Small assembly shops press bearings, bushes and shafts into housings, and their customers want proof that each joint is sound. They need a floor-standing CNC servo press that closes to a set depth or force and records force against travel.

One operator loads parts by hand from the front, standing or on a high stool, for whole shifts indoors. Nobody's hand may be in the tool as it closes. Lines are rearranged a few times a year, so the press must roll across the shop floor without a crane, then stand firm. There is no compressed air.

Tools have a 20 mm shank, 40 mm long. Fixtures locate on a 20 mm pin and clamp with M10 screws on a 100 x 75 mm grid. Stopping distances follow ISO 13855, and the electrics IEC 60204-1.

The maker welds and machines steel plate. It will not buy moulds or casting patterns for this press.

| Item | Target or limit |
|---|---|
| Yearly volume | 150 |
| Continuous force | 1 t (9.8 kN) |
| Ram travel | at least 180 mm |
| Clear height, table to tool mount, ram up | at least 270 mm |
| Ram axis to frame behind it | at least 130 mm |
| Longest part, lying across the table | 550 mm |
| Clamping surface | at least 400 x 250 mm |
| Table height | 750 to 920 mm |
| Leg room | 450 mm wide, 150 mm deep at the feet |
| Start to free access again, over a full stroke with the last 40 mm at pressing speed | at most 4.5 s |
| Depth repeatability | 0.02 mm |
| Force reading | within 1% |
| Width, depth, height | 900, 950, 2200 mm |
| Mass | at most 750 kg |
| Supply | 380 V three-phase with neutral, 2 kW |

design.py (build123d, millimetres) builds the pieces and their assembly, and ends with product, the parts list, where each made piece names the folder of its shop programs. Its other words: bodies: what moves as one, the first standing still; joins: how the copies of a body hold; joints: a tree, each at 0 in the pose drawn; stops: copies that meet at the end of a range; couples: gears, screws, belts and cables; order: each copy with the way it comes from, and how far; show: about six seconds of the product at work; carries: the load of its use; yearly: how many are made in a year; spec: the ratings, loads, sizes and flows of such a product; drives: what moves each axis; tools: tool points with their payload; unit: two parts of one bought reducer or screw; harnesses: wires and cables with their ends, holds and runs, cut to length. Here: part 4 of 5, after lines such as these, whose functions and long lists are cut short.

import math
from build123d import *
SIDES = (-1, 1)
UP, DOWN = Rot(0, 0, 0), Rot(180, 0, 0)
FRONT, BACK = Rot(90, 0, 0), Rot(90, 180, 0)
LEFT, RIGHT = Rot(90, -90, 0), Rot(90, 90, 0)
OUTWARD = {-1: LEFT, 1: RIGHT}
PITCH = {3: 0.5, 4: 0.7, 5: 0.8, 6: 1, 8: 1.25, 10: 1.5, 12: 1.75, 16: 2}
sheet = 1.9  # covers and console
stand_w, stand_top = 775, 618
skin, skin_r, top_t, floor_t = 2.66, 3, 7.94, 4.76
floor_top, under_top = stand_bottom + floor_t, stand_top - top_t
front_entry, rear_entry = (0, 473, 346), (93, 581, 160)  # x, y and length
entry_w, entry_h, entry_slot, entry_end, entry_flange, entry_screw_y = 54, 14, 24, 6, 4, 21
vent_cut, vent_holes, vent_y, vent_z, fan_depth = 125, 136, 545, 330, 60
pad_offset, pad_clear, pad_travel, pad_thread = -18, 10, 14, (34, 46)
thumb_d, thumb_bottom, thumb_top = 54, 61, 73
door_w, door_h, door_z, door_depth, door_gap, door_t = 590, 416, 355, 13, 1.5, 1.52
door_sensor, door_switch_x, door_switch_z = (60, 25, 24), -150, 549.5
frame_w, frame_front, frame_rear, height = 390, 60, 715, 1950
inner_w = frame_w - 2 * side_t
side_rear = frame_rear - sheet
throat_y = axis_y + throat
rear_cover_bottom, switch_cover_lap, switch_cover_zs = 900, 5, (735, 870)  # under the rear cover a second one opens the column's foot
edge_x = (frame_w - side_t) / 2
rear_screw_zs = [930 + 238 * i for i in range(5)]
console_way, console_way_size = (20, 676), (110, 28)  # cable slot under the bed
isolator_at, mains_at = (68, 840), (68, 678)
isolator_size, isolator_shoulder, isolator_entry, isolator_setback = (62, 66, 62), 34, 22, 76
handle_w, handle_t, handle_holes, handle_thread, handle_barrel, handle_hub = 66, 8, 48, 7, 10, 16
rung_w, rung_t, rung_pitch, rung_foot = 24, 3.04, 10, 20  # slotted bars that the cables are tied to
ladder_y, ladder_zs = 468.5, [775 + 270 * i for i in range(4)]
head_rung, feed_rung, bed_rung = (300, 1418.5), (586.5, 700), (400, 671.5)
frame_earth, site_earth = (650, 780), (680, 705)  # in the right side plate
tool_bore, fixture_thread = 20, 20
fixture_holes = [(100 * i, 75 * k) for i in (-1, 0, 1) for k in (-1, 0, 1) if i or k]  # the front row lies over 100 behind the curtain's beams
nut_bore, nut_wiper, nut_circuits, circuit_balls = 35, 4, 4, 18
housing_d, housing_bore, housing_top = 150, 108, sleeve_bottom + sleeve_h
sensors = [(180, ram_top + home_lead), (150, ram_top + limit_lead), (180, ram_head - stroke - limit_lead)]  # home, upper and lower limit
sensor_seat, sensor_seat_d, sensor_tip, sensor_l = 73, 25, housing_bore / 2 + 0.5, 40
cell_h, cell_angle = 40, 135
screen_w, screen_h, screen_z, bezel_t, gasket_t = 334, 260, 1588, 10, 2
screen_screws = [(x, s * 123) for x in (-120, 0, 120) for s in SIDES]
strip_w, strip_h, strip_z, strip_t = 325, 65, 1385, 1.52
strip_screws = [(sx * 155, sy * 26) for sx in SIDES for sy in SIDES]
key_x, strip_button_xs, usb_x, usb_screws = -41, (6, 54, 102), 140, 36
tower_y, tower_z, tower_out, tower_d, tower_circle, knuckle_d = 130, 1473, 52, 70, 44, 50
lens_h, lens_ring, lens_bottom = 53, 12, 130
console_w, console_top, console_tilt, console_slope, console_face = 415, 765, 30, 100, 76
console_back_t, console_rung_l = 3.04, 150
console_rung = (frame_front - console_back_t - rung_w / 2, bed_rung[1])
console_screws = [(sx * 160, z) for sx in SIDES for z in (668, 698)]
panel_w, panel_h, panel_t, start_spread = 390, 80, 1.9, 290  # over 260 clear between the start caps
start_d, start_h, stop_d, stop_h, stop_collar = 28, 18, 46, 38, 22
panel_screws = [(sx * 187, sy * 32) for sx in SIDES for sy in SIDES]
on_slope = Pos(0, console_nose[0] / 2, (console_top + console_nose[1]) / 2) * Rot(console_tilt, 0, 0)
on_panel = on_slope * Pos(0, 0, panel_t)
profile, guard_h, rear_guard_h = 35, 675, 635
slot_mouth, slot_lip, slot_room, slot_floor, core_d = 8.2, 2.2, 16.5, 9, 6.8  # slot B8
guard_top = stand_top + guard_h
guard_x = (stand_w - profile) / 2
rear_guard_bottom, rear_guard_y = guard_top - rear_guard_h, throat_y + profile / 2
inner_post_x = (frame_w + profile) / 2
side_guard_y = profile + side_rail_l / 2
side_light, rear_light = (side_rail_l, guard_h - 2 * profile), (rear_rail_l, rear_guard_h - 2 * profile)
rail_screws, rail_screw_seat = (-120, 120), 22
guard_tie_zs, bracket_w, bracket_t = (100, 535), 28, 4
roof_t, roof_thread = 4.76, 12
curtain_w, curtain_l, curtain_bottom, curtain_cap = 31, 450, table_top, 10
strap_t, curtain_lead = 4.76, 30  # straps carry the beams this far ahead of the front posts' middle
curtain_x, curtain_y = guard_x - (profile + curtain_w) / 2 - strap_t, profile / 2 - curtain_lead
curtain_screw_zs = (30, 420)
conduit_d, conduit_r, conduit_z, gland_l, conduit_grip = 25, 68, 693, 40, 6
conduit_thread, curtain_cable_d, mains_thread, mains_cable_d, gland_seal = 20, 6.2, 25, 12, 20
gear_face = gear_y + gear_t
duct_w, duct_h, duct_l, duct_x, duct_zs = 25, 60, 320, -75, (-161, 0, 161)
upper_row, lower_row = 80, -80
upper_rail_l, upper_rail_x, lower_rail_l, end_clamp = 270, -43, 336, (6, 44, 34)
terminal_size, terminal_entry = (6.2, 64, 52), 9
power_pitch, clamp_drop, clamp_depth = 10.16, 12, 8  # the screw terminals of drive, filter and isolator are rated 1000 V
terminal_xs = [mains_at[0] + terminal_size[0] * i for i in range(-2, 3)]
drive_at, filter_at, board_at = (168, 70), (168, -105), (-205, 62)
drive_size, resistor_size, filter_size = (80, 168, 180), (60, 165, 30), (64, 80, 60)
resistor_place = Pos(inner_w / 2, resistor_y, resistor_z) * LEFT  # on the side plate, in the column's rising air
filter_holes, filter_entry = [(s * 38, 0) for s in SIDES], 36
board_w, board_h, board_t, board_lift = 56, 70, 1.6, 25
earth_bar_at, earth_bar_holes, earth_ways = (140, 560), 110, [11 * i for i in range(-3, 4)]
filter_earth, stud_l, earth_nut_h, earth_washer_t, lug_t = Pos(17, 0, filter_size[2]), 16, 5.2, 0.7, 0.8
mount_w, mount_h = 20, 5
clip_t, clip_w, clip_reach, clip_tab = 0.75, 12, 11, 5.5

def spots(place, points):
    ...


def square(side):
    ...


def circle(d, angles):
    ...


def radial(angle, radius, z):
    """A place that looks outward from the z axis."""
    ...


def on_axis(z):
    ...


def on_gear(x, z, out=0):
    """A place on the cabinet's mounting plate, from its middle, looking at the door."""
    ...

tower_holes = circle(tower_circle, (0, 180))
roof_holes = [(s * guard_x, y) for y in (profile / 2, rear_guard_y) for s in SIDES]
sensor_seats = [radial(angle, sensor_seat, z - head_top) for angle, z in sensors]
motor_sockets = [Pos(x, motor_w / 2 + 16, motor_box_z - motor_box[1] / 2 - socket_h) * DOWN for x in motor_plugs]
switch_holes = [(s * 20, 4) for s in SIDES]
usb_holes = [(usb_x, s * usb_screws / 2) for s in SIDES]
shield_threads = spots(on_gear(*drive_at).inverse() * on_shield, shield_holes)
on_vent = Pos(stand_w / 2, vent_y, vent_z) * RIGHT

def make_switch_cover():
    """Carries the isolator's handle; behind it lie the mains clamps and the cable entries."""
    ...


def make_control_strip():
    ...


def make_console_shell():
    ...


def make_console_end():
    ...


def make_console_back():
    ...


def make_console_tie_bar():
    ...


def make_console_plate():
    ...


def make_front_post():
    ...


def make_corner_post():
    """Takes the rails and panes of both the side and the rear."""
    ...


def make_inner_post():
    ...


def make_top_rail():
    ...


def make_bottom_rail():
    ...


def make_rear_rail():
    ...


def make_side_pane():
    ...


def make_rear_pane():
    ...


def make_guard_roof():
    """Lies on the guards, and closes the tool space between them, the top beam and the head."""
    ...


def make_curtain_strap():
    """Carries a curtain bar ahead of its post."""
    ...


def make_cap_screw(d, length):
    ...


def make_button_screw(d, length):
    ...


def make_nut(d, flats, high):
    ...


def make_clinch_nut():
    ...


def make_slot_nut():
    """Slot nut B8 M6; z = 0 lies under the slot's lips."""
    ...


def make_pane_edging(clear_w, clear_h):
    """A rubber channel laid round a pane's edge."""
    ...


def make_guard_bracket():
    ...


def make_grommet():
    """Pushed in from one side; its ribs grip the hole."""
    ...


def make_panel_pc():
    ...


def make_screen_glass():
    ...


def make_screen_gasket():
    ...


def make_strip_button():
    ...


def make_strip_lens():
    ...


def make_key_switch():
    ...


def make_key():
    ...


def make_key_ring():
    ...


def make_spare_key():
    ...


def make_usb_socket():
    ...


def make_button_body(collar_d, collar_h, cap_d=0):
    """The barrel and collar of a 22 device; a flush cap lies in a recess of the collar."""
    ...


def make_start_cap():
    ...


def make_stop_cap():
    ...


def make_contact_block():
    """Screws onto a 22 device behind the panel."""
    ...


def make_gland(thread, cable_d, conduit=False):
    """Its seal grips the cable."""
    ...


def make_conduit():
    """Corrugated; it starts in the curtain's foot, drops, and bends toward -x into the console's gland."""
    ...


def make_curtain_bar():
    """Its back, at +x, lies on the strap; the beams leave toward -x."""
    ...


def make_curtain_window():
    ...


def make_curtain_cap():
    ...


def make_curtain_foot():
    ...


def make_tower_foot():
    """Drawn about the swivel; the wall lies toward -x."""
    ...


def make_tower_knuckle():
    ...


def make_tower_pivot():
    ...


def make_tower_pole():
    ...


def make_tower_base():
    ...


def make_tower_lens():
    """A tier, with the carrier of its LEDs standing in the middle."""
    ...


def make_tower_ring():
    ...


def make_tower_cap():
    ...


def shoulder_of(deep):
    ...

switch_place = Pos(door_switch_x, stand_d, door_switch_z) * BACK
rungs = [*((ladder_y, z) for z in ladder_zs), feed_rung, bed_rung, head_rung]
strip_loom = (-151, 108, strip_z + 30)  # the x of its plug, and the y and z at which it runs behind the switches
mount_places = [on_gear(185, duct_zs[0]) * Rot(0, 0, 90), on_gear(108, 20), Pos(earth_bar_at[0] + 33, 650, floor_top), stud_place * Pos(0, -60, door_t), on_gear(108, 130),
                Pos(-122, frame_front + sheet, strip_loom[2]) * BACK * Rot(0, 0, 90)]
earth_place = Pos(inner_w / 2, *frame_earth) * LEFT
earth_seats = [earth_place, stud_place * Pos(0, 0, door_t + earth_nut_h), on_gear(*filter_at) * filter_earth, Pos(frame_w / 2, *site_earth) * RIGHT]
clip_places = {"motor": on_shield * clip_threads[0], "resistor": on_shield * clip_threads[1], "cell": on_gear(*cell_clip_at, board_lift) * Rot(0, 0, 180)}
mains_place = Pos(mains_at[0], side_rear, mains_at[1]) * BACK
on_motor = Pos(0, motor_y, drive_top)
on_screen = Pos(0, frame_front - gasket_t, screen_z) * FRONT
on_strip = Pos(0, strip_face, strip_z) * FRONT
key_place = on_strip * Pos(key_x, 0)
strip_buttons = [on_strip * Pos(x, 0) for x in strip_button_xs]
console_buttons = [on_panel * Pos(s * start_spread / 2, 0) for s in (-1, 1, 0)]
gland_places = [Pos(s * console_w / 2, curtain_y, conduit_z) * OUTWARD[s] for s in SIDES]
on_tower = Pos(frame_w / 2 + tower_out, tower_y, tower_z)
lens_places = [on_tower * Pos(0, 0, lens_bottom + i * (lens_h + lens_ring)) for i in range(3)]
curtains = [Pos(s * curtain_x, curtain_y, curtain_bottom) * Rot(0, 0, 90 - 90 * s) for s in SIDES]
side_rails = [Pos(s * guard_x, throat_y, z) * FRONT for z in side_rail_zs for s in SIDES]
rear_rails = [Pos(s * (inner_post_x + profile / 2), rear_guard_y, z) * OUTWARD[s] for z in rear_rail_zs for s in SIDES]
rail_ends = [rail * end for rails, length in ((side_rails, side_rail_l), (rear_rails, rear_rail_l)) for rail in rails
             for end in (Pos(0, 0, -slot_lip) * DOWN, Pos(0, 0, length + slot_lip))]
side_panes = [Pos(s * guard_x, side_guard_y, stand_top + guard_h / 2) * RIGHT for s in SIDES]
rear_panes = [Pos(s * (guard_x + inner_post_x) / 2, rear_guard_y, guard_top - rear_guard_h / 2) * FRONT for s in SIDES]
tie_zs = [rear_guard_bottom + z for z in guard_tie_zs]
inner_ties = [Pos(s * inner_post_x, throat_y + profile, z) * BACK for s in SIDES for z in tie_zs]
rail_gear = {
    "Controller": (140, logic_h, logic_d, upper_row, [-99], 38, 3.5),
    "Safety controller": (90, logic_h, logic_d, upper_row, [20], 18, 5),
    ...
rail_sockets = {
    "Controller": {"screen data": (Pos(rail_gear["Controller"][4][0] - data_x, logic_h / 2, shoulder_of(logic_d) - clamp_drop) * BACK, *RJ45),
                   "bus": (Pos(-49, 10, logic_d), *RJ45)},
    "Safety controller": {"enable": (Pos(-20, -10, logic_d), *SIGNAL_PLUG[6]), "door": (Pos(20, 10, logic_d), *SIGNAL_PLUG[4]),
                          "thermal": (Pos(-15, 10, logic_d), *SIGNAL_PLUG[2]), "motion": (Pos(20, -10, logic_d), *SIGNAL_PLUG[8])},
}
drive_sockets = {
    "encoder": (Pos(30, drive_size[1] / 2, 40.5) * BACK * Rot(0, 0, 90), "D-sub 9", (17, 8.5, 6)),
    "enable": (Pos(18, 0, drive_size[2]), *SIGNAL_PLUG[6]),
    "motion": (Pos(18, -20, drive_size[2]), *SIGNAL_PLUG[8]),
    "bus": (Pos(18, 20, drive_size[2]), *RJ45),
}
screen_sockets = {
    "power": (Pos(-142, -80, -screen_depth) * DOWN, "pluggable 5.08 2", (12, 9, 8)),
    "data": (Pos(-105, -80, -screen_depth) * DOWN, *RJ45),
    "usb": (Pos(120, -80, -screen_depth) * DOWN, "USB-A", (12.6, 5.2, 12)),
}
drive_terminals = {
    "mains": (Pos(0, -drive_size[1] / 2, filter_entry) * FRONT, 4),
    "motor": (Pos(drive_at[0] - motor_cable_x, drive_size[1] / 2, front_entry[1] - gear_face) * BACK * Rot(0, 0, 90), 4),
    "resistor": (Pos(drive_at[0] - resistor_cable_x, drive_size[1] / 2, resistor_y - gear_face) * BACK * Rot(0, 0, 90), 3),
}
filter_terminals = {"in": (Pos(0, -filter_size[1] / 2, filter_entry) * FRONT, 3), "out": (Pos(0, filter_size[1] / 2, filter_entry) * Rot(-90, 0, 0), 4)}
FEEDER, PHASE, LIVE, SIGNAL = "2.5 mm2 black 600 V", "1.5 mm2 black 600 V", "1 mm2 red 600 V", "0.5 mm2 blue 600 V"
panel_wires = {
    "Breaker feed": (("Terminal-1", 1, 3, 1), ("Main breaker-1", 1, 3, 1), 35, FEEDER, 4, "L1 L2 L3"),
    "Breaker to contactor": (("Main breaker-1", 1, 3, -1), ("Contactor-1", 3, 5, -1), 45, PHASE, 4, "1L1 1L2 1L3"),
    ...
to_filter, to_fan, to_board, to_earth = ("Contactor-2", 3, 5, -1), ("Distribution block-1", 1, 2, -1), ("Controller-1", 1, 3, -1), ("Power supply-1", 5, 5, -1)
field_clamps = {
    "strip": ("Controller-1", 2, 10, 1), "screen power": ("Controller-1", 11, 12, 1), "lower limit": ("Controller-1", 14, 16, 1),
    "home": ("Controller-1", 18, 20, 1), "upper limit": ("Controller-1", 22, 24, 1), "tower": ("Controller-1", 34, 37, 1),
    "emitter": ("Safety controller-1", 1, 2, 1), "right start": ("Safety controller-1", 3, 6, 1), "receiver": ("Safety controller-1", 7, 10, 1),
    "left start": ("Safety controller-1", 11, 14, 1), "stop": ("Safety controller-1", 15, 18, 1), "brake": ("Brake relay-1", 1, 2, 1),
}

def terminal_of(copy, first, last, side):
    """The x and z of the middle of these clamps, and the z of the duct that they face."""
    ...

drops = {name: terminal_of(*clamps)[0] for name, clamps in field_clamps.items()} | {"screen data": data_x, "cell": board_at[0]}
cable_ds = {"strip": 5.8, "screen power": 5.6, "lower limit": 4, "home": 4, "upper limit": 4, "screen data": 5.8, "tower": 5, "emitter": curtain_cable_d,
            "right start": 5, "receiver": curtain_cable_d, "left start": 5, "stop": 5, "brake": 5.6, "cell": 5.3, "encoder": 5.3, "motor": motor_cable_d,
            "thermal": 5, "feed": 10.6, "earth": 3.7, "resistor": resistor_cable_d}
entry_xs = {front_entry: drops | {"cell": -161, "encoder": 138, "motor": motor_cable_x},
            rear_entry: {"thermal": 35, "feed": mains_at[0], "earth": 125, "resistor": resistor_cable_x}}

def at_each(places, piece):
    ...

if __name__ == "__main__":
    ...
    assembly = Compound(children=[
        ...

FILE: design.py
        *at_each([Pos(s * edge_x, frame_rear, z) * BACK for s in SIDES for z in rear_screw_zs], make_button_screw(5, 10)),  # Rear cover screw
        Pos(0, side_rear) * FRONT * make_switch_cover(),  # Switch cover-1
        *at_each([Pos(s * edge_x, frame_rear, z) * BACK for s in SIDES for z in switch_cover_zs], make_button_screw(5, 10)),  # Switch cover screw
        on_screen * make_panel_pc(),  # Touchscreen-1
        on_screen * make_screen_glass(),  # Screen glass-1
        on_screen * make_screen_gasket(),  # Screen gasket-1
        *at_each(spots(on_screen * Pos(0, 0, -gasket_t - sheet) * DOWN, screen_screws), make_button_screw(4, 10)),  # Screen screw
        on_strip * make_control_strip(),  # Control strip-1
        *at_each(spots(on_strip, strip_screws), make_button_screw(4, 6)),  # Strip screw
        *at_each(spots(on_strip * Pos(0, 0, -strip_t - sheet) * DOWN, strip_screws), make_clinch_nut()),  # Strip nut
        *at_each(strip_buttons, make_strip_button()),  # Strip button
        strip_buttons[0] * make_strip_lens(),  # Green button-1
        strip_buttons[1] * make_strip_lens(),  # Red button-1
        strip_buttons[2] * make_strip_lens(),  # Yellow button-1
        key_place * make_key_switch(),  # Key switch-1
        key_place * make_key(),  # Key-1
        key_place * Pos(0, -10.7, 29) * make_key_ring(),  # Key ring-1
        key_place * Pos(0, -20.9, 29) * Rot(0, 90, 0) * make_spare_key(),  # Spare key-1
        *at_each([p * Pos(0, 0, -strip_t) * DOWN for p in (*strip_buttons, key_place)], make_nut(16, 19, 4)),  # Button nut
        on_strip * Pos(usb_x, 0) * make_usb_socket(),  # USB socket-1
        *at_each(spots(on_strip, usb_holes), make_button_screw(3, 8)),  # USB screw
        Pos(inner_w / 2, tower_y, tower_z) * LEFT * make_grommet(),  # Grommet-1
        on_tower * make_tower_foot(),  # Tower foot-1
        on_tower * FRONT * make_tower_pivot(),  # Tower pivot-1
        on_tower * make_tower_knuckle(),  # Tower knuckle-1
        on_tower * Pos(0, 0, 38) * make_tower_pole(),  # Tower pole-1
        on_tower * make_tower_base(),  # Tower base-1
        lens_places[0] * make_tower_lens(),  # Green lamp-1
        lens_places[1] * make_tower_lens(),  # Amber lamp-1
        lens_places[2] * make_tower_lens(),  # Red lamp-1
        *at_each([p * Pos(0, 0, lens_h) for p in lens_places[:2]], make_tower_ring()),  # Tower ring
        lens_places[2] * Pos(0, 0, lens_h) * make_tower_cap(),  # Tower cap-1
        *at_each(spots(Pos(frame_w / 2 + 6, tower_y, tower_z) * RIGHT, tower_holes), make_cap_screw(4, 16)),  # Tower screw

        UP * make_console_shell(),  # Console shell-1
        *at_each([Pos(s * (console_w - sheet) / 2, 0) for s in SIDES], make_console_end()),  # Console end
        Pos(0, frame_front - console_back_t) * FRONT * make_console_back(),  # Console back-1
        Pos(console_way[0], *console_rung) * make_console_tie_bar(),  # Console tie bar-1
        *at_each(spots(Pos(0, frame_front - console_back_t) * FRONT, console_screws), make_cap_screw(6, 12)),  # Console screw
        on_panel * make_console_plate(),  # Console plate-1
        *at_each(spots(on_panel, panel_screws), make_button_screw(4, 6)),  # Console plate screw
        *at_each(spots(on_slope * Pos(0, 0, -sheet) * DOWN, panel_screws), make_clinch_nut()),  # Console plate nut
        *at_each(console_buttons[:2], make_button_body(start_d + 4, start_h - 2, start_d)),  # Start switch
        *at_each(console_buttons[:2], make_start_cap()),  # Start button
        console_buttons[2] * make_button_body(30, stop_collar),  # Stop switch-1
        console_buttons[2] * make_stop_cap(),  # Stop button-1
        *at_each([p * Pos(0, 0, -panel_t) for p in console_buttons[:2]], make_contact_block()),  # Start contact block
        console_buttons[2] * Pos(0, 0, -panel_t) * make_contact_block(),  # Stop contact block-1
        *at_each(gland_places, make_gland(conduit_thread, curtain_cable_d, conduit=True)),  # Conduit gland
        *at_each([p * Pos(0, 0, -sheet) * DOWN for p in gland_places], make_nut(conduit_thread, 26, 6)),  # Conduit gland nut
        *at_each([p * Pos(0, 0, conduit_grip - curtain_cap) for p in curtains], make_conduit()),  # Conduit

        *at_each([Pos(s * guard_x, profile / 2, stand_top) for s in SIDES], make_front_post()),  # Front post
        *at_each([Pos(s * guard_x, rear_guard_y, stand_top) for s in SIDES], make_corner_post()),  # Corner post
        *at_each([Pos(s * inner_post_x, rear_guard_y, rear_guard_bottom) for s in SIDES], make_inner_post()),  # Inner post
        *at_each(side_rails[:2], make_bottom_rail()),  # Bottom rail
        *at_each(side_rails[2:], make_top_rail()),  # Top rail

        *at_each(rear_rails, make_rear_rail()),  # Rear rail
        *at_each(rail_ends, make_button_screw(8, 20)),  # Rail end screw
        *at_each([Pos(s * guard_x, side_guard_y + y, stand_top + profile - rail_screw_seat) for s in SIDES for y in rail_screws], make_cap_screw(6, 20)),  # Guard screw
        *at_each(side_panes, make_side_pane()),  # Side pane
        *at_each(side_panes, make_pane_edging(*side_light)),  # Side edging
        *at_each(rear_panes, make_rear_pane()),  # Rear pane
        *at_each(rear_panes, make_pane_edging(*rear_light)),  # Rear edging
        *at_each([p * Pos(0, 0, -slot_lip) for p in inner_ties], make_slot_nut()),  # Slot nut
        *at_each([Pos(s * frame_w / 2, throat_y + profile, z) * Rot(0, 90 - 90 * s, 0) for s in SIDES for z in tie_zs], make_guard_bracket()),  # Guard bracket
        *at_each([*(p * Pos(0, 0, bracket_t) for p in inner_ties),
                  *(Pos(s * (frame_w / 2 + bracket_t), rear_guard_y + profile, z) * OUTWARD[s] for s in SIDES for z in tie_zs)], make_cap_screw(6, 12)),  # Bracket screw
        curtains[0] * make_curtain_bar(),  # Curtain emitter-1
        curtains[1] * make_curtain_bar(),  # Curtain receiver-1
        *at_each(curtains, make_curtain_window()),  # Curtain window
        *at_each([p * Pos(0, 0, curtain_l) for p in curtains], make_curtain_cap()),  # Curtain cap
        *at_each([p * Pos(0, 0, -curtain_cap) for p in curtains], make_curtain_foot()),  # Curtain foot
        *at_each([Pos(s * (guard_x - (profile + strap_t) / 2), 0, curtain_bottom) for s in SIDES], make_curtain_strap()),  # Curtain strap
        *at_each([Pos(s * (guard_x - profile / 2), curtain_y, curtain_bottom + z) * OUTWARD[s] for s in SIDES for z in curtain_screw_zs], make_cap_screw(4, 12)),  # Curtain bar screw
        *at_each([Pos(s * (guard_x + profile / 2 - slot_floor), profile / 2, curtain_bottom + z) * OUTWARD[s] for s in SIDES for z in curtain_screw_zs], make_cap_screw(4, 35)),  # Curtain screw
        Pos(0, 0, guard_top) * make_guard_roof(),  # Guard roof-1
        *at_each(spots(Pos(0, 0, guard_top + roof_t), roof_holes), make_button_screw(8, 16)),  # Roof screw
    ])


# ---------------------------------------------------------------- product

def each(name, last, first=1):
    return [f"{name}-{i}" for i in range(first, last + 1)]


def one(*names):
    return [f"{name}-1" for name in names]


def made(names, material, finish, **more):
    return {name: {"folder": name.lower().replace(" ", "_"), "material": material, "finish": finish, **more} for name in names.split(", ")}


def unit(names, what, finish, grams, *threads, **more):
    return {name: {"bought": what, "finish": finish, "grams": grams, **({"threads": list(threads)} if threads else {}), **more} for name in names.split(", ")}


def standard(names, what, finish="blackened steel"):
    return {name: {"bought": what, "finish": finish} for name in names.split(", ")}


def point(place, *offset):
    return [round(v, 3) for v in (place * Pos(*offset or (0, 0, 0))).position]


def way(place, *along):
    return [round(b - a, 4) for a, b in zip(place.position, (place * Pos(*along or (0, 0, 1))).position)]


def female(d, pitch, z0, z1, place=UP):
    return {"male": False, "d": d, "pitch": pitch, "from": point(place, 0, 0, z0), "to": point(place, 0, 0, z1)}


def male(*thread):
    return female(*thread) | {"male": True}


def tapped(places, d, depth):
    return [female(d, PITCH[d], 0, -depth, place) for place in places]


def put(copies, side=None, travel=60, **more):
    return {"put": [copies] if isinstance(copies, str) else copies, **({"from": side, "travel": travel} if side else {}), **more}


def group(name, *steps):
    return {"group": name, "steps": list(steps)}


def joined(how, first, *others):
    return [[other, first, how] for other in others]


def joint(name, kind, on, place, axis, span=None, **more):
    return {"name": name, "type": kind, "on": on, "moves": name, "at": point(place), "axis": axis, **({"range": span} if span else {}), **more}


ABOVE, BELOW, BEFORE, BEHIND, WEST, EAST = [0, 0, 1], [0, 0, -1], [0, -1, 0], [0, 1, 0], [-1, 0, 0], [1, 0, 0]
GREY, BLACK, S235 = "#c4c8c7 paint", "#232328 plastic", "mild steel S235"
CASTER = "levelling caster 75 mm, 500 kg, plate 98"
BALL_SCREW = "ball screw 32 x 10 with flanged nut, ground C5, 60 HRC"
MOTOR = "servo motor 130 flange, 380 V 1.3 kW, 8.3 N m at 1500 rpm, 23 N m peak, 3000 rpm at most, with safety-rated encoder and 24 V brake"
THRUST = "angular contact ball bearing 7305 B, sealed, matched"
SCREEN = "panel PC with 12 inch touchscreen, 24 V 25 W"
TOWER = "LED tower light 70 mm, three tiers, folding foot, 24 V 5 W"
CURTAIN = "safety light curtain, 14 mm resolution, 450 mm, 24 V 6 W"
STRIP_BUTTON = "illuminated push button switch 16 mm, 24 V"
KEY_SWITCH = "key switch 16 mm, two positions, 24 V"
START, STOP = "push button switch 22 mm, spring return", "emergency stop switch 22 mm, latching"
ISOLATOR = "base-mounted rotary isolator switch, four poles and a through terminal for earth, 400 V 20 A, with lockable cover handle"
HINGE, LOCK = "weld-on lift-off hinge 12 x 60", "quarter-turn cabinet lock"

ram_rated, ram_peak, ram_speed, press_force = 13700, 20000, 160, 9800
tower_head = ["Tower knuckle-1", "Tower pole-1", "Tower base-1", "Green lamp-1", "Tower ring-1", "Amber lamp-1", "Tower ring-2", "Red lamp-1", "Tower cap-1"]
nut_insides = [*each("Nut balls", nut_circuits), *each("Ball deflector", nut_circuits)]
strip_lenses = one("Green button", "Red button", "Yellow button")
rail_copies = {row: [c for name, gear in rail_gear.items() if gear[3] == row for c in each(name, len(gear[4]))] for row in (upper_row, lower_row)}
out_of_console, out_of_throat = [[0, -60, 0], [0, 0, 120]], [[0, 0, -200], [0, -300, 0]]
off_the_drive, off_the_shield = [[0, 0, 12], [55, 0, 0], [0, 0, -80], [0, 320, 0]], [[0, 45, 0], [0, 0, -50], [0, 260, 0]]
ducts = one("Lower duct", "Middle duct", "Upper duct")
side_plates = one("Left side plate", "Right side plate")
curtain_units = [[bar, f"Curtain window-{i}", f"Curtain cap-{i}", f"Curtain foot-{i}"] for i, bar in enumerate(one("Curtain emitter", "Curtain receiver"), 1)]


def rail_group(rail, number):
    """A guard rail with a screw started in each end; the posts' slots slide over the heads."""
    along = way([*side_rails, *rear_rails][number - 1])
    return group(rail.lower(), put(rail), put(f"Rail end screw-{2 * number - 1}", [-v for v in along], 25), put(f"Rail end screw-{2 * number}", along, 25))


def pane_steps(where, i):
    """A pane gets its edging, and slides down the posts' slots."""
    name = f"{where.lower()} pane {i}"
    return group(name, put(f"{where} pane-{i}"), put(f"{where} edging-{i}", in_place="wound")), put(f"@{name}", ABOVE, guard_h)


def guard_steps(i, outward):
    """The rear frame is screwed tight on the bench, as the column covers the key holes of its inner post."""
    inward, ties = [-v for v in outward], (2 * i, 2 * i - 1)
    return [
        group(f"rear guard {i}", put(f"Inner post-{i}"), put(each("Slot nut", *ties), ABOVE, guard_h), put(each("Guard bracket", *ties), BEHIND),
              put(each("Bracket screw", *ties), BEHIND, 30), rail_group(f"Rear rail-{i}", i + 4), put(f"@rear rail-{i}", BELOW),
              put(f"Corner post-{i}", ABOVE, 100), *pane_steps("Rear", i), rail_group(f"Rear rail-{i + 2}", i + 6), put(f"@rear rail-{i + 2}", ABOVE)),
        rail_group(f"Bottom rail-{i}", i), put(f"@bottom rail-{i}", ABOVE), put(each("Guard screw", *ties), ABOVE),
        put(f"@rear guard {i}", path=[[0, 0, 45], [250 * v for v in outward]]), put(each("Bracket screw", 2 * i + 4, 2 * i + 3), outward, 30),
        put(f"Front post-{i}", ABOVE), *pane_steps("Side", i), rail_group(f"Top rail-{i}", i + 2), put(f"@top rail-{i}", ABOVE),
        group(f"curtain {i}", put(f"Curtain strap-{i}"), put(curtain_units[i - 1], inward, 40), put(each("Curtain bar screw", *ties), outward)),
        # The short conduit goes into the console's gland, and the curtain is lowered onto it
        put(f"Conduit-{i}", path=[[(conduit_grip + 2) * v for v in outward], [0, -60, 0]]),
        put(f"@curtain {i}", path=[[0, 0, conduit_grip + 4], [0, -60, 0]]), put(each("Curtain screw", *ties), outward),
    ]


# ---------------------------------------------------------------- wiring

# Supplies
#   380 V three-phase with N and PE, 4 A, fused 16 A on site: mains gland, isolator, terminals, C10 breaker, two contactors, filter, servo drive;
#     2.5 mm2 up to the breakers, and a second earth of 10 mm2 to the frame for the filter's leakage
#   230 V, 0.7 A: terminals, C6 breaker (it rides out the inrush), power supply
#   24 V, 5.6 A of 10: four ways of the distribution block, each fused 3.15 A: controller 2.2 A, safety controller with curtain and
#     drive logic 1.8 A, its outputs to contactors and brake 1.4 A, fan 0.2 A; 0 V is earthed once, at the supply ("Control earth"),
#     and all switching is in the plus, so a core that touches the frame blows its fuse (IEC 60204-1)
# Loads and inputs, with the harness that reaches each
#   motor, encoder, braking resistor: servo drive ("Motor power", "Encoder", "Resistor")
#   the resistor's thermal switch: safety controller, which drops both contactors ("Thermal switch")
#   holding brake: safety controller and drive, through the brake relay ("Drive enable", "Brake supply", "Brake")
#   two starts, emergency stop, light curtain, door switch: safety controller, two channels each (harnesses of their names)
#   home and limit sensors, control strip, tower light, screen: controller (harnesses of their names)
#   load cell: amplifier board ("Load cell"), and on to the controller's analogue input ("Force signal")
# Stops ("Drive enable", "Safe motion")
#   a start let go or the curtain broken while the ram closes: STOP brakes the motor, then STO and holding brake; the contactors stay in
#   the return stroke runs under SDI, with which the drive can only go up; starts and curtain are muted for it
#   emergency stop, door, thermal switch or a fault of the drive: the same stop, after which both contactors drop (category 1)
#   while SDI is off, the drive's upper SLS speed holds closing to 100 mm/s, or less with tools over 110 across:
#     the ram then stands 78 ms after a beam is broken, for which ISO 13855 asks 156 from beams to tool
#   CAM reports the last 40 before the tool meets the work; there the safety controller selects the lower SLS speed, 35 mm/s:
#     the ram then stands 47 ms after a beam is broken, for which ISO 13855 asks 100
# Screens
#   motor and resistor cable: clips on the drive's shield plate; load-cell cable: a clip on the mounting plate, just above the board;
#   the encoder cable and the far ends: the metal shells of their plugs, and the resistor's case

COLOURS = ("brown", "blue", "black", "white", "grey", "pink", "violet", "orange", "red")
POWER = ("brown", "black", "grey", "blue")  # HD 308: three phases and neutral
MOTOR_PINS = (1, 2, 6, 3)  # U, V, W and earth in the M23 power insert, whose third contact is the leading earth
EARTH, STRIP_WIRE = "2.5 mm2 green-yellow", "0.25 mm2 blue"
STRIP_NETS = ["+24V", "0V", "KEY", *(f"{net}{i}" for net in ("PB", "LAMP") for i in (1, 2, 3))]
cable_y = ladder_y + rung_t / 2 + 3
over_head = head_rung[1] + rung_t / 2 + 3


def end(copy, place, by="ferrule", pitch=None):
    return {"on": copy, "by": by, "at": point(place), "out": way(place), "row": way(place, 1, 0, 0), **({"pitch": pitch} if pitch else {})}


def gear(x, z, depth):
    return point(on_gear(x, z, depth))


def gear_end(copy, x, z, depth, facing, by="ferrule", pitch=None):
    return end(copy, Pos(*gear(x, z, depth)) * facing, by, pitch)


def drive_end(socket):
    place, plug, _ = drive_sockets[socket]
    return end("Servo drive-1", on_gear(*drive_at) * place, plug)


def screen_end(socket):
    place, plug, _ = screen_sockets[socket]
    return end("Touchscreen-1", on_screen * place, plug)


def behind_screen(socket, distance):
    return point(on_screen * screen_sockets[socket][0], 0, 0, distance)


def rail_socket_end(name, socket):
    _, _, _, row, xs, _, _ = rail_gear[name]
    place, plug, _ = rail_sockets[name][socket]
    return end(f"{name}-1", on_gear(xs[0], row) * place, plug)


def drive_terminal(name):
    return end("Servo drive-1", on_gear(*drive_at) * drive_terminals[name][0], pitch=power_pitch)


def filter_terminal(name):
    return end("Mains filter-1", on_gear(*filter_at) * filter_terminals[name][0], pitch=power_pitch)


def rail_end(clamps):
    copy, _, _, side = clamps
    _, _, deep, *_, pitch = rail_gear[copy.rpartition("-")[0]]
    return gear_end(copy, *terminal_of(*clamps)[:2], shoulder_of(deep) - clamp_drop, UP if side > 0 else DOWN, pitch=pitch)


def roof(name, along=ABOVE):
    """The grommet that grips a cable in the cabinet's roof."""
    entry, seal = (front_entry, "Front entry seal-1") if name in entry_xs[front_entry] else (rear_entry, "Rear entry seal-1")
    return {"by": seal, "at": [entry_xs[entry][name], entry[1], stand_top + entry_h / 2], "along": along, "after": seal}


def shield(name):
    """The clip that earths a cable's screen."""
    clip = f"{name.capitalize()} shield clip-1"
    return {"by": clip, "at": point(clip_places[name], -clip_reach, 0, cable_ds[name] / 2 + clip_t), "along": ABOVE, "after": clip}


def tie(rung, x, d=6):
    """A cable tie on one of the frame's bars: cables rise behind the ladder, and lie over the bars of head, bed and console."""
    (y, z), off = rung, (rung_t + d) / 2
    at, along = ([x, y + off, z], ABOVE) if y == ladder_y else ([x, y - off, z], BELOW) if rung == feed_rung else ([x, y, z + off], BEFORE)
    return {"tie": f"Tie bar-{rungs.index(rung) + 1}" if rung in rungs else "Console tie bar-1", "at": at, "along": along}


def mount(number):
    place = mount_places[number - 1]
    return {"tie": f"Tie mount-{number}", "at": point(place, 0, 0, mount_h + 2), "along": way(place, 0, 1, 0)}


def ladder(*xs, d=6):
    return [tie((ladder_y, z), x, d) for x, z in zip(xs, ladder_zs)]


def into_head(name, x):
    return [roof(name), *ladder(drops[name], drops[name], x), [x, cable_y, over_head], tie(head_rung, x)]


def under_bed(name):
    x = rung_pitch * (drops[name] // rung_pitch + 0.5)  # the bridge between two slots
    return [roof(name), [drops[name], cable_y, console_way[1]], tie(bed_rung, x), tie(console_rung, x)]


def harness(name, after, first, route, last, lengths=(), **run):
    """One run from end a to end b, through points and holds. Thick cables have a free length for each span; thin ones are dressed."""
    free = iter(lengths)
    holds, via = {}, ["a", next(free, 0)]
    for stop in route:
        if isinstance(stop, dict):
            holds[f"h{len(holds) + 1}"] = stop
            via += [f"h{len(holds)}", next(free, 0)]
        else:
            via.append(stop)
    return {"name": name, "after": after, "ends": {"a": first, "b": last}, "holds": holds, "runs": [{"via": [*via, "b"], "dressed": not lengths, **run}]}


def parted(loom, hold, before, beyond):
    """The harness with its run cut in two at a hold; each stretch may lie in a duct or conduit."""
    run = loom["runs"][0]
    at = run["via"].index(hold)
    return loom | {"runs": [run | {"via": run["via"][:at + 1]} | before, run | {"via": run["via"][at:]} | beyond]}


def wires(size, amps, nets):
    own = {"PE": f"{size.split()[0]} mm2 green-yellow", "N": f"{size.split()[0]} mm2 blue 600 V"}
    return {"wires": [[net, f"a.{i}", f"b.{i}", own.get(net, size), 0 if net == "PE" else amps] for i, net in enumerate(nets.split(), 1)]}


def cable(kind, d, amps=0.1, nets="", colours=COLOURS, far_pins=range(1, 10)):
    cores = [[net, str(i), str(far_pins[i - 1]), "green-yellow" if net == "PE" else colours[i - 1], 0 if net == "PE" else amps] for i, net in enumerate(nets.split(), 1)]
    return {"cables": [{"kind": kind, "d": d, "from": "a", "to": "b", **({"cores": cores} if cores else {"amps": amps})}]}


def panel_harness(name, first, last, depth, size, amps, nets):
    (x0, _, z), (x1, _, _) = terminal_of(*first), terminal_of(*last)
    route = [gear(x0, z, depth), gear(x1, z, depth)]
    duct = {"in": ducts[duct_zs.index(z)]} if abs(x1 - x0) > 40 else {}
    sleeve = {"cover": "sleeve"} if size in (FEEDER, PHASE, LIVE) else {}  # a second insulation where mains lies beside 24 V
    return harness(name, "Gear screw-1", rail_end(first), route, rail_end(last), **duct, **sleeve) | wires(size, amps, nets)


def sensor_harness(number, name, x):
    angle, z = sensors[number - 1]
    tail, bend = on_axis(0) * radial(angle, sensor_tip + sensor_l, z), point(on_axis(0) * radial(angle, x / math.cos(math.radians(angle)), z))
    route = [*into_head(name, x), [x, bend[1], over_head], bend]
    return (harness(f"{name.capitalize()} sensor", HEAD_WIRED, rail_end(field_clamps[name]), route, end(f"Proximity sensor-{number}", tail, "lead"))
            | cable("3x0.25 cable", cable_ds[name], 0.1, f"+24V 0V {name.split()[0].upper()}"))


def button_harness(number, name, contacts, side, turn_x):
    block = console_buttons[number - 1] * Pos(side * 15, 0, -32) * OUTWARD[side]
    route = [*under_bed(name), [drops[name], 14, console_way[1]], [turn_x, 10, console_way[1] + 4], point(block, 0, 0, 40)]
    return (harness(name.capitalize(), "Conduit-2", rail_end(field_clamps[name]), route, end(contacts, block, pitch=6))
            | cable("4x0.34 cable", cable_ds[name], 0.1, " ".join(f"S{number}{k}" for k in "ABCD")))


def curtain_harness(number, name, nets):
    side = SIDES[number - 1]
    bend = [[side * (curtain_x - conduit_r + u), curtain_y, conduit_z + conduit_r + v] for u, v in circle(2 * conduit_r + 4, (-75, -45, -15))]
    seal = {"by": f"Conduit gland-{number}", "at": point(gland_places[number - 1], 0, 0, gland_l - (gland_seal + conduit_grip) / 2), "along": [side, 0, 0]}
    route = [*under_bed(name), [drops[name], profile / 2, console_way[1]], [side * 110, profile / 2, console_way[1]], [side * 170, curtain_y, conduit_z], seal, *bend]
    tail = curtains[number - 1] * Pos(0, 0, conduit_grip - curtain_cap) * DOWN
    loom = harness(f"Curtain {name}", "Conduit-2", rail_end(field_clamps[name]), route, end(f"Curtain foot-{number}", tail, "lead"), (146, 112, 360, 262))
    return parted(loom, "h4", {}, {"in": f"Conduit-{number}"}) | cable("5x0.5 cable", curtain_cable_d, 0.2, nets)


def screen_harness(socket, first, x):
    """With the guards' roof off, its loop lets the front cover come 150 forward to be unplugged."""
    loop = [[x, 250, over_head], [x, 250, 1585], [x, behind_screen(socket, 62)[1], 1585], behind_screen(socket, 62)]
    return harness(f"Screen {socket}", HEAD_WIRED, first, [*into_head(f"screen {socket}", x), *loop], screen_end(socket))


def strip_plug(out, mates):
    return {"by": "Micro-Fit 2x5", "at": [strip_loom[0], 115, strip_loom[2]], "out": out, "row": ABOVE, "mates": mates, "after": "@front cover"}


def strip_trunk():
    """From the controller, through a service loop, to a plug pair behind the front cover."""
    x, _, z = strip_loom
    loop = [[x, 250, over_head], [x, 250, 1330], [x, 165, 1330], [x, 165, z]]
    return (harness("Control strip", HEAD_WIRED, rail_end(field_clamps["strip"]), [*into_head("strip", x), *loop], strip_plug(BEHIND, "Strip lead.a"), cover="sleeve")
            | wires(STRIP_WIRE, 0.1, " ".join(STRIP_NETS)))


def strip_lead():
    """It stays on the front cover, and runs behind the control strip with a branch to each switch."""
    devices = [("Key switch-1", key_place, ["KEY"]), *((f"Strip button-{i}", place, [f"PB{i}", f"LAMP{i}", "0V"]) for i, place in enumerate(strip_buttons, 1))]
    (x, y, z), near = strip_loom, mount(6)["at"][1]
    loom = harness("Strip lead", "Strip screw-1", strip_plug(BEFORE, "Control strip.b"), [[x, near, z], mount(6), [-100, near, z], [-84, y, z]], None)
    del loom["ends"]["b"]
    loom["runs"][0]["via"][-1] = "y0"
    loom["wires"] = []
    for i, (copy, place, own) in enumerate(devices):
        x = point(place)[0]
        loom["ends"][f"s{i}"] = end(copy, place * Pos(0, 0, -30) * DOWN, "solder", 3)
        fork = min(i, len(devices) - 2)
        loom["holds"].setdefault(f"y{fork}", {"at": [x - 22, y, z], "along": EAST})
        loom["runs"].append({"via": [f"y{fork}", 0, [x, y, z], [x, y, strip_z], f"s{i}"], "dressed": True})
        if 0 < fork == i:
            loom["runs"].append({"via": [f"y{i - 1}", 0, f"y{i}"], "dressed": True})
        for pin, net in enumerate(["+24V", *own], 1):
            chained = net == "+24V" and i > 0 or net == "0V" and i > 1
            loom["wires"].append([net, f"s{i - 1}.{pin}" if chained else f"a.{STRIP_NETS.index(net) + 1}", f"s{i}.{pin}", STRIP_WIRE, 0.1])
    return loom


def fan_harness():
    z, depth, turn_x = duct_zs[0], 21, 275
    tail = on_vent * Pos(-50, -50, -fan_depth) * DOWN
    _, y, rise = point(tail)
    route = [gear(terminal_of(*to_fan)[0], z, depth), gear(100, z, depth), mount(1), gear(220, z, 12), gear(turn_x, z, depth), [turn_x, y, door_z + z], [turn_x, y, rise]]
    loom = harness("Fan", CABINET_WIRED, rail_end(to_fan), route, end("Filter fan-1", tail, "lead"))
    return parted(loom, "h1", {"in": ducts[0]}, {}) | wires(SIGNAL, 0.2, "+24V 0V")


def earth_end(way_number):
    return end("Earth bar-1", Pos(earth_bar_at[0] + earth_ways[way_number - 1], earth_bar_at[1], floor_top + 10))


def control_earth():
    """From the supply's second 0 V clamp, along the lower duct, to the earth bar."""
    z, depth, last = duct_zs[0], 55, earth_end(2)
    x, y, _ = last["at"]
    route = [gear(terminal_of(*to_earth)[0], z, depth), gear(x, z, depth), [x, y, door_z + z]]
    return harness("Control earth", CABINET_WIRED, rail_end(to_earth), route, last, **{"in": ducts[0]}) | wires("1.5 mm2 green-yellow", 0, "0V>PE")


HEAD_WIRED, CABINET_WIRED = "Tower screw-1", "Gland nut-1"
cell_socket = on_axis(housing_top) * radial(cell_angle, housing_d / 2 + 12, cell_h / 2 - 2)
mains_x, isolator_y = isolator_at[0], frame_rear - isolator_setback + isolator_entry
isolator_ends = [end("Isolator-1", Pos(mains_x, isolator_y, isolator_at[1] + s * isolator_size[1] / 2) * facing, pitch=power_pitch) for s, facing in zip(SIDES, (DOWN, UP))]
rear_y, rear_xs = rear_entry[1], entry_xs[rear_entry]
rear_ties = {name: tie(feed_rung, x, cable_ds[name]) for name, x in (rear_xs | {"resistor": 155}).items()}  # the resistor's is on the bar's last bridge
resistor_lead, thermal_lead = (resistor_place * Pos(x, -resistor_size[1] / 2, 20) * FRONT for x in (0, 18))

harnesses = [
    harness("Mains", CABINET_WIRED, {"by": "open", "at": point(mains_place, 0, 0, 130), "out": BEFORE},
            [{"by": "Mains gland-1", "at": point(mains_place, 0, 0, 30), "along": BEFORE}, [mains_x, isolator_y, mains_at[1]]],
            isolator_ends[0], (100, 195)) | cable("5x2.5 cable", mains_cable_d, 4, "L01 L02 L03 N0 PE", POWER),
    harness("Feed", CABINET_WIRED, isolator_ends[1],
            [[mains_x, isolator_y, 950], [mains_x, rear_y, 950], rear_ties["feed"], roof("feed", BELOW), [mains_x, rear_y, door_z + lower_row + terminal_entry]],
            gear_end("Terminal-3", mains_x, lower_row + terminal_entry, terminal_size[2], Rot(-90, 0, 0), pitch=terminal_size[0]), (435, 76, 440))
    | cable("5x2.5 cable", cable_ds["feed"], 4, "L1 L2 L3 N PE", POWER),
    *(panel_harness(name, *link) for name, link in panel_wires.items()),
    harness("Filter feed", "Gear screw-1", rail_end(to_filter),
            [gear(x, z, filter_entry) for x, z in ((terminal_of(*to_filter)[0], duct_zs[0]), (100, duct_zs[0]), (120, -172), (filter_at[0], -172))],
            filter_terminal("in"), cover="sleeve") | wires(PHASE, 4, "4L1 4L2 4L3"),
    harness("Drive feed", "Gear screw-1", filter_terminal("out"), [], drive_terminal("mains"), cover="sleeve") | wires(PHASE, 4, "5L1 5L2 5L3 PE"),
    harness("Resistor", CABINET_WIRED, drive_terminal("resistor"), [shield("resistor"), roof("resistor"), rear_ties["resistor"] | {"along": ABOVE}],
            end("Braking resistor-1", resistor_lead, "lead"), (60, 51, 76, 108)) | cable("3x1.5 screened silicone cable 1000 V", cable_ds["resistor"], 2, "RB+ RB- PE"),
    harness("Thermal switch", CABINET_WIRED, end("Braking resistor-1", thermal_lead, "lead"),
            [point(thermal_lead, 0, 0, 40), [mains_x - 8, *point(thermal_lead, 0, 0, 40)[1:]], [rear_xs["thermal"], rear_y, 740],
             rear_ties["thermal"], roof("thermal", BELOW), [rear_xs["thermal"], rear_y, door_z + upper_row + 10]],
            rail_socket_end("Safety controller", "thermal"), (210, 76, 230)) | cable("2x0.5 silicone cable", cable_ds["thermal"], 0.1, "TH1 TH2"),
    harness("Drive enable", "Gear screw-1", rail_socket_end("Safety controller", "enable"), [gear(40, upper_row - 10, 235), gear(150, upper_row - 10, 235)],
            drive_end("enable")) | cable("6x0.34 cable", 6, 0.6, "+24V 0V STO1 STO2 STOP LIFT"),
    harness("Safe motion", "Gear screw-1", rail_socket_end("Safety controller", "motion"),
            [gear(0, upper_row - 10, 150), gear(0, upper_row - 30, 235), gear(150, upper_row - 30, 235)],
            drive_end("motion"), (380,)) | cable("8x0.25 cable", 6.3, 0.1, "SDI1 SDI2 SLS1 SLS2 CAM1 CAM2 OK1 OK2"),
    harness("Drive bus", "Gear screw-1", rail_socket_end("Controller", "bus"), [gear(-50, upper_row + 10, 250), gear(150, upper_row + 10, 250)],
            drive_end("bus")) | cable("Cat6", 5.8),
    fan_harness(),
    harness("Door switch", CABINET_WIRED, rail_socket_end("Safety controller", "door"),
            [gear(0, upper_row + 10, 130), [0, gear_face + 130, door_switch_z - 16], [door_switch_x, 640, door_switch_z - 16]],
            end("Door switch-1", switch_place * Pos(0, -10, -skin - 24) * DOWN, "lead")) | cable("4x0.25 cable", 4.5, 0.1, "D1 D2 D3 D4"),

    harness("Site earth", CABINET_WIRED, {"on": "Earth screw-3", "by": "ring M6", "at": point(earth_seats[3]), "out": BEHIND, "row": EAST}, [],
            {"by": "open", "at": point(earth_seats[3], 100, 0, 4), "out": BEFORE}) | wires("10 mm2 green-yellow", 0, "PE"),
    harness("Main earth", CABINET_WIRED, gear_end("Earth terminal-1", terminal_xs[4], lower_row - terminal_entry, terminal_size[2], BACK),
            [[terminal_xs[4], 530, door_z + lower_row - terminal_entry], [earth_bar_at[0] - 33, earth_bar_at[1], 210]], earth_end(1)) | wires(EARTH, 0, "PE"),
    control_earth(),
    harness("Filter earth", CABINET_WIRED, {"on": "Earth screw-2", "by": "ring M6", "at": point(earth_seats[2]), "out": BELOW, "row": BEHIND},
            [point(earth_seats[2], 0, -42, 4), [earth_bar_at[0] + 11, earth_bar_at[1], 208]], earth_end(5)) | wires(EARTH, 0, "PE"),
    harness("Frame earth", CABINET_WIRED, {"on": "Earth screw-1", "by": "ring M6", "at": point(earth_place), "out": BEFORE, "row": WEST},
            [[178, 615, frame_earth[1]], [rear_xs["earth"], rear_y, frame_earth[1]], rear_ties["earth"], roof("earth", BELOW), [rear_xs["earth"], rear_y, under_top - 15],
             gear(112, 185, 30), mount(5), mount(2), gear(108, -40, 7), [108, 520, 270], [129, earth_bar_at[1], 220]], earth_end(3)) | wires(EARTH, 0, "PE"),
    {"name": "Door earth", "after": "@door", "holds": {"h1": mount(3) | {"after": CABINET_WIRED}, "h2": mount(4) | {"after": "Tie mount-4"}}, **wires(EARTH + " flex", 0, "PE"),
     "runs": [{"via": ["a", 0, [earth_bar_at[0] + 33, earth_bar_at[1], 200], [earth_bar_at[0] + 33, 590, 200], point(mount_places[2], 0, -30, 7), "h1"], "dressed": True},
              ["h1", 420, [170, 700, 230], [140, 690, 330], "h2"], {"via": ["h2", 0, "b"], "dressed": True}],
     "ends": {"a": earth_end(7) | {"after": CABINET_WIRED},
              "b": {"on": "Earth stud-1", "by": "ring M6", "at": point(earth_seats[1]), "out": ABOVE, "row": BEFORE, "after": "Earth nut-1"}}},

    harness("Motor power", CABINET_WIRED, drive_terminal("motor"), [shield("motor"), roof("motor"), *ladder(155, 125, 85, d=cable_ds["motor"])],
            end("Motor case-1", on_motor * motor_sockets[0], "M23 6"), (60, 51, 151, 274, 276, 333)) | cable("4x1.5 screened cable 1000 V", cable_ds["motor"], 5.4, "U V W PE", POWER, MOTOR_PINS),
    harness("Encoder", CABINET_WIRED, drive_end("encoder"), [roof("encoder"), *ladder(138, 70, 10, 0)],
            end("Motor case-1", on_motor * motor_sockets[1], "M17 8")) | cable("4x0.25 screened cable", cable_ds["encoder"], 0.2, "+5V E0V DATA+ DATA-"),
    harness("Brake", CABINET_WIRED, rail_end(field_clamps["brake"]), [roof("brake"), *ladder(drops["brake"], 30, -25, -34)],
            end("Motor case-1", on_motor * motor_sockets[2], "M12 4")) | cable("2x0.75 cable", cable_ds["brake"], 1, "BRAKE 0V"),
    harness("Load cell", CABINET_WIRED, {"board": "Amplifier board-1", "ref": "J1", "out": ABOVE},
            [shield("cell"), gear(drops["cell"], 185, 31), [entry_xs[front_entry]["cell"], cable_y, under_top - 12], roof("cell"), *ladder(*[-158] * len(ladder_zs)),
             [-128, cable_y, point(cell_socket)[2]], point(cell_socket, 0, 0, 94)],
            end("Load cell-1", cell_socket, "M12 4")) | cable("4x0.25 screened cable", cable_ds["cell"], 0.015, "+10V SIG+ SIG- 0V"),
    harness("Force signal", "Gear screw-1", {"board": "Amplifier board-1", "ref": "J2", "out": BELOW},
            [gear(board_at[0], 0, 31), gear(terminal_of(*to_board)[0], 0, 31)], rail_end(to_board)) | wires(SIGNAL, 0.03, "+24V 0V FORCE"),
    sensor_harness(1, "home", -128),
    sensor_harness(2, "upper limit", -118),
    sensor_harness(3, "lower limit", -136),
    screen_harness("power", rail_end(field_clamps["screen power"]), -142) | cable("2x0.75 cable", cable_ds["screen power"], 1.1, "+24V 0V"),
    screen_harness("data", rail_socket_end("Controller", "screen data"), -105) | cable("Cat6", cable_ds["screen data"]),
    harness("USB", "Strip screw-1", end("USB socket-1", on_strip * Pos(usb_x, 0, -30) * DOWN, "lead"), [[usb_x, 170, strip_z], behind_screen("usb", 66)],
            screen_end("usb")) | cable("USB cable", 4, 0.5),
    strip_trunk(),
    strip_lead(),
    harness("Tower light", HEAD_WIRED, rail_end(field_clamps["tower"]),
            [roof("tower"), *ladder(drops["tower"], -15), [20, cable_y + 16, 1120], [115, cable_y + 16, 1240], *into_head("tower", 145)[3:], [145, 240, over_head], [145, tower_y, tower_z]],
            end("Tower foot-1", Pos(frame_w / 2, tower_y, tower_z) * LEFT, "lead")) | cable("4x0.34 cable", cable_ds["tower"], 0.1, "RED 0V AMBER GREEN"),
    button_harness(1, "left start", "Start contact block-1", 1, -70),
    button_harness(2, "right start", "Start contact block-2", -1, 70),
    button_harness(3, "stop", "Stop contact block-1", -1, -55),
    curtain_harness(1, "emitter", "+24V 0V"),
    curtain_harness(2, "receiver", "+24V 0V OSSD1 OSSD2"),
]

product = {
    "name": "C-frame CNC servo press, 1 t",
    "yearly": 150,
    "pieces": {
        **made("Stand floor, Leg, Cross rail, Side rail, Plate post, Stand top, Bolt pad, Foot plate, Knee cheek, Knee wall, Stand shell, Stand back", S235, GREY),
        **made("Base plate, Left side plate, Right side plate, Throat plate, Apron, Rear plate, Isolator bracket, Bed plate, Head plate, Frame rib, Tie bar, Eye boss, Cover rail", S235, GREY),
        **made("Door, Belt cover, Front cover, Lid, Rear cover, Switch cover, Console shell, Console end, Console back, Console tie bar", "steel DC01", GREY),
        **made("Guide cover, Shield plate", "galvanised steel DX51D", "zinc steel"),
        **made("Front ledge, Side ledge", "steel DC01", "black paint"),  # matt, beside the beams
        **made("Guard roof, Curtain strap", S235, "black paint"),
        **made("Amplifier board", "FR4", "#1f6b3a plastic"),
        **made("Table", "steel C45", "blackened steel", threads=tapped(spots(UP, fixture_holes), 10, fixture_thread)),
        **made("Housing", "steel C45", "blackened steel", threads=[female(12, 1, 0, -19, seat) for seat in sensor_seats]),
        **made("Bolster, Bearing sleeve, Bearing cap, Bearing spacer, Shoulder ring, Pulley spacer, End washer", "steel C45", "blackened steel"),
        **made("Nose", "steel C45", "nickel"),
        **made("Ram, Tool holder", "alloy steel 42CrMo4", "chrome"),
        **made("Guide bush, Steady bush", "bronze CuSn12", "bronze"),
        **made("Guide rail", "tool steel O1", "steel"),
        **made("Drive plate, Motor plate, Tension bar, Mounting plate", S235, "zinc steel"),
        **made("Control strip", "stainless steel 304", "#77766f paint"),
        **made("Console plate", "stainless steel 304", "#2b2a29 paint"),
        **made("Front post, Corner post, Inner post, Top rail, Bottom rail, Rear rail, Magnet spacer", "aluminium 6063-T6", "aluminium"),
        **made("Side pane, Rear pane", "PC", "#9a500e plastic"),

        **unit("Caster plate", CASTER, "blackened steel", 550),
        **unit("Caster body", CASTER, "#d9d8d2 paint", 650, female(12, PITCH[12], *pad_thread, Pos(pad_offset, 0))),
        **unit("Caster wheel", CASTER, "#2a2728 plastic", 150),
        **unit("Caster pad", CASTER, "#2a2728 plastic", 250, male(12, PITCH[12], 30, thumb_bottom)),
        **unit("Hinge pin, Hinge socket", HINGE, GREY, 28, material=S235),
        **unit("Door seal", "self-adhesive hollow door seal 8 x 15.5", "black rubber", 100, material="rubber EPDM"),
        **unit("Lock body", LOCK, "chrome", 35, male(22, 1.5, 0, -16)),
        **unit("Lock cam", LOCK, "zinc steel", 45),
        **unit("Lock nut", "lock nut M22 x 1.5", "zinc steel", 10, female(22, 1.5, 0, 5)),
        **unit("Door switch", "coded magnetic safety switch, two channels, 24 V, assured on within 7 mm", "#c0281e plastic", 60, *tapped(spots(UP, switch_holes), 4, 12)),
        **unit("Door magnet", "coded magnet for the safety switch", "#c0281e plastic", 50, *tapped(spots(UP, switch_holes), 4, 12)),
        **unit("Filter fan", "filter fan 150, 24 V 5 W, IP54", "#c9cac4 plastic", 550),
        **unit("Outlet filter", "outlet filter frame 150, IP54", "#c9cac4 plastic", 70, material="ABS"),
        **unit("Front entry frame", f"cable entry frame, IP54, {front_entry[2]} long", "aluminium", 180, material="aluminium 6063-T6"),
        **unit("Rear entry frame", f"cable entry frame, IP54, {rear_entry[2]} long", "aluminium", 85, material="aluminium 6063-T6"),
        **unit("Front entry gasket", f"foam gasket for a cable entry frame {front_entry[2]} long", "black rubber", 3, material="foam"),
        **unit("Rear entry gasket", f"foam gasket for a cable entry frame {rear_entry[2]} long", "black rubber", 1.5, material="foam"),
        **unit("Front entry seal", f"slit grommets and blanks for a cable entry frame {front_entry[2]} long", "black rubber", 120, material="rubber EPDM"),
        **unit("Rear entry seal", f"slit grommets and blanks for a cable entry frame {rear_entry[2]} long", "black rubber", 55, material="rubber EPDM"),
        **unit("Filter mat", "filter mat G3, 119 x 119 x 8", "white plastic", 3, material="felt"),  # polyester fleece
        **unit("Vent grille", "snap-in louvre for a 150 frame", "#c9cac4 plastic", 25, material="ABS"),
        **unit("Vent gasket", "self-adhesive foam gasket for a 150 grille", "black rubber", 1, material="foam"),
        **unit("Lower duct, Middle duct, Upper duct", "slotted wiring duct 25 x 60", "#8d9194 plastic", 70, material="PVC"),
        **unit("Duct lid", "lid for wiring duct 25", "#8d9194 plastic", 24, material="PVC"),
        **unit("Distribution block", "terminal block for 24 V distribution, two potentials, each outgoing way fused 3.15 A", "#9b9d9c plastic", 110),
        **unit("Upper DIN rail", f"DIN rail 35 x 7.5, {upper_rail_l} long", "zinc steel", 97),
        **unit("Lower DIN rail", f"DIN rail 35 x 7.5, {lower_rail_l} long", "zinc steel", 120),
        **unit("Controller", "motion controller PLC, 16 inputs, 12 outputs, analogue input, Ethernet, 24 V 10 W", "#3b3f45 plastic", 480),
        **unit("Safety controller", "programmable safety controller for two-hand start, stop, curtain, door and muting, delayed outputs with their own feed, 24 V 4 W", "#f0c010 plastic", 280),
        **unit("Brake relay", "relay with socket and diode, 24 V coil, 8 A", "#3a6ea8 plastic", 65),
        **unit("Main breaker", "circuit breaker, three poles, C10, 400 V", "white plastic", 330),
        **unit("Contactor", "contactor, three poles, 9 A, 24 V coil, mirror contact", "#4a4d52 plastic", 380),
        **unit("Control breaker", "circuit breaker, one pole, C6, 230 V", "white plastic", 110),
        **unit("Power supply", "rail power supply, 230 V to 24 V 10 A", "aluminium", 700),
        **unit("Terminal", "rail terminal block 2.5 mm2, four conductors", "#9b9d9c plastic", 12),

        **unit("Neutral terminal", "rail terminal block 2.5 mm2, four conductors, blue", "#2f6fc0 plastic", 12),
        **unit("Earth terminal", "earthing rail terminal block 2.5 mm2, four conductors", "#8fbf26 plastic", 20),
        **unit("End clamp", "snap-on end clamp for DIN rail 35", "#9b9d9c plastic", 6),
        **unit("Servo drive", "servo drive 380 V 1.5 kW with safe motion (STO, SS1, SLS at two speeds, SDI, SCA), screw terminals for power", "#2e3135 plastic", 2000, *tapped(shield_threads, 4, 8)),
        **unit("Motor shield clip", "bare earthing P-clip for a screened cable of 8.5, M4", "zinc steel", 3.5),
        **unit("Resistor shield clip", "bare earthing P-clip for a screened cable of 7.6, M4", "zinc steel", 3.4),
        **unit("Cell shield clip", "bare earthing P-clip for a screened cable of 5.3, M3", "zinc steel", 3),
        **unit("Braking resistor", "braking resistor 100 ohm 200 W with thermal switch, aluminium case", "aluminium", 480),
        **unit("Mains filter", "three-phase mains filter 400 V 10 A", "zinc steel", 550, *tapped([filter_earth], 6, 14)),
        **unit("Earth bar", "brass earth bar, seven ways", "brass", 110),
        **unit("Earth washer", "toothed lock washer DIN 6797 A M6", "zinc steel", 0.3),
        **unit("Tie mount", "self-adhesive cable tie mount 20 x 20", "white plastic", 0.8, material="PA6"),
        **unit("Board spacer", "hexagon spacer M3 x 25, male and female", "brass", 5, male(3, 0.5, 0, -6), female(3, 0.5, board_lift, board_lift - 7)),
        **unit("Isolator", ISOLATOR, "#4a4d52 plastic", 160),
        **unit("Isolator shaft", ISOLATOR, "zinc steel", 17),
        **unit("Isolator plate", ISOLATOR, "#f0c010 plastic", 45, *tapped(spots(DOWN, square(handle_holes)), 4, handle_thread)),
        **unit("Isolator knob", ISOLATOR, "#c8141e plastic", 25),
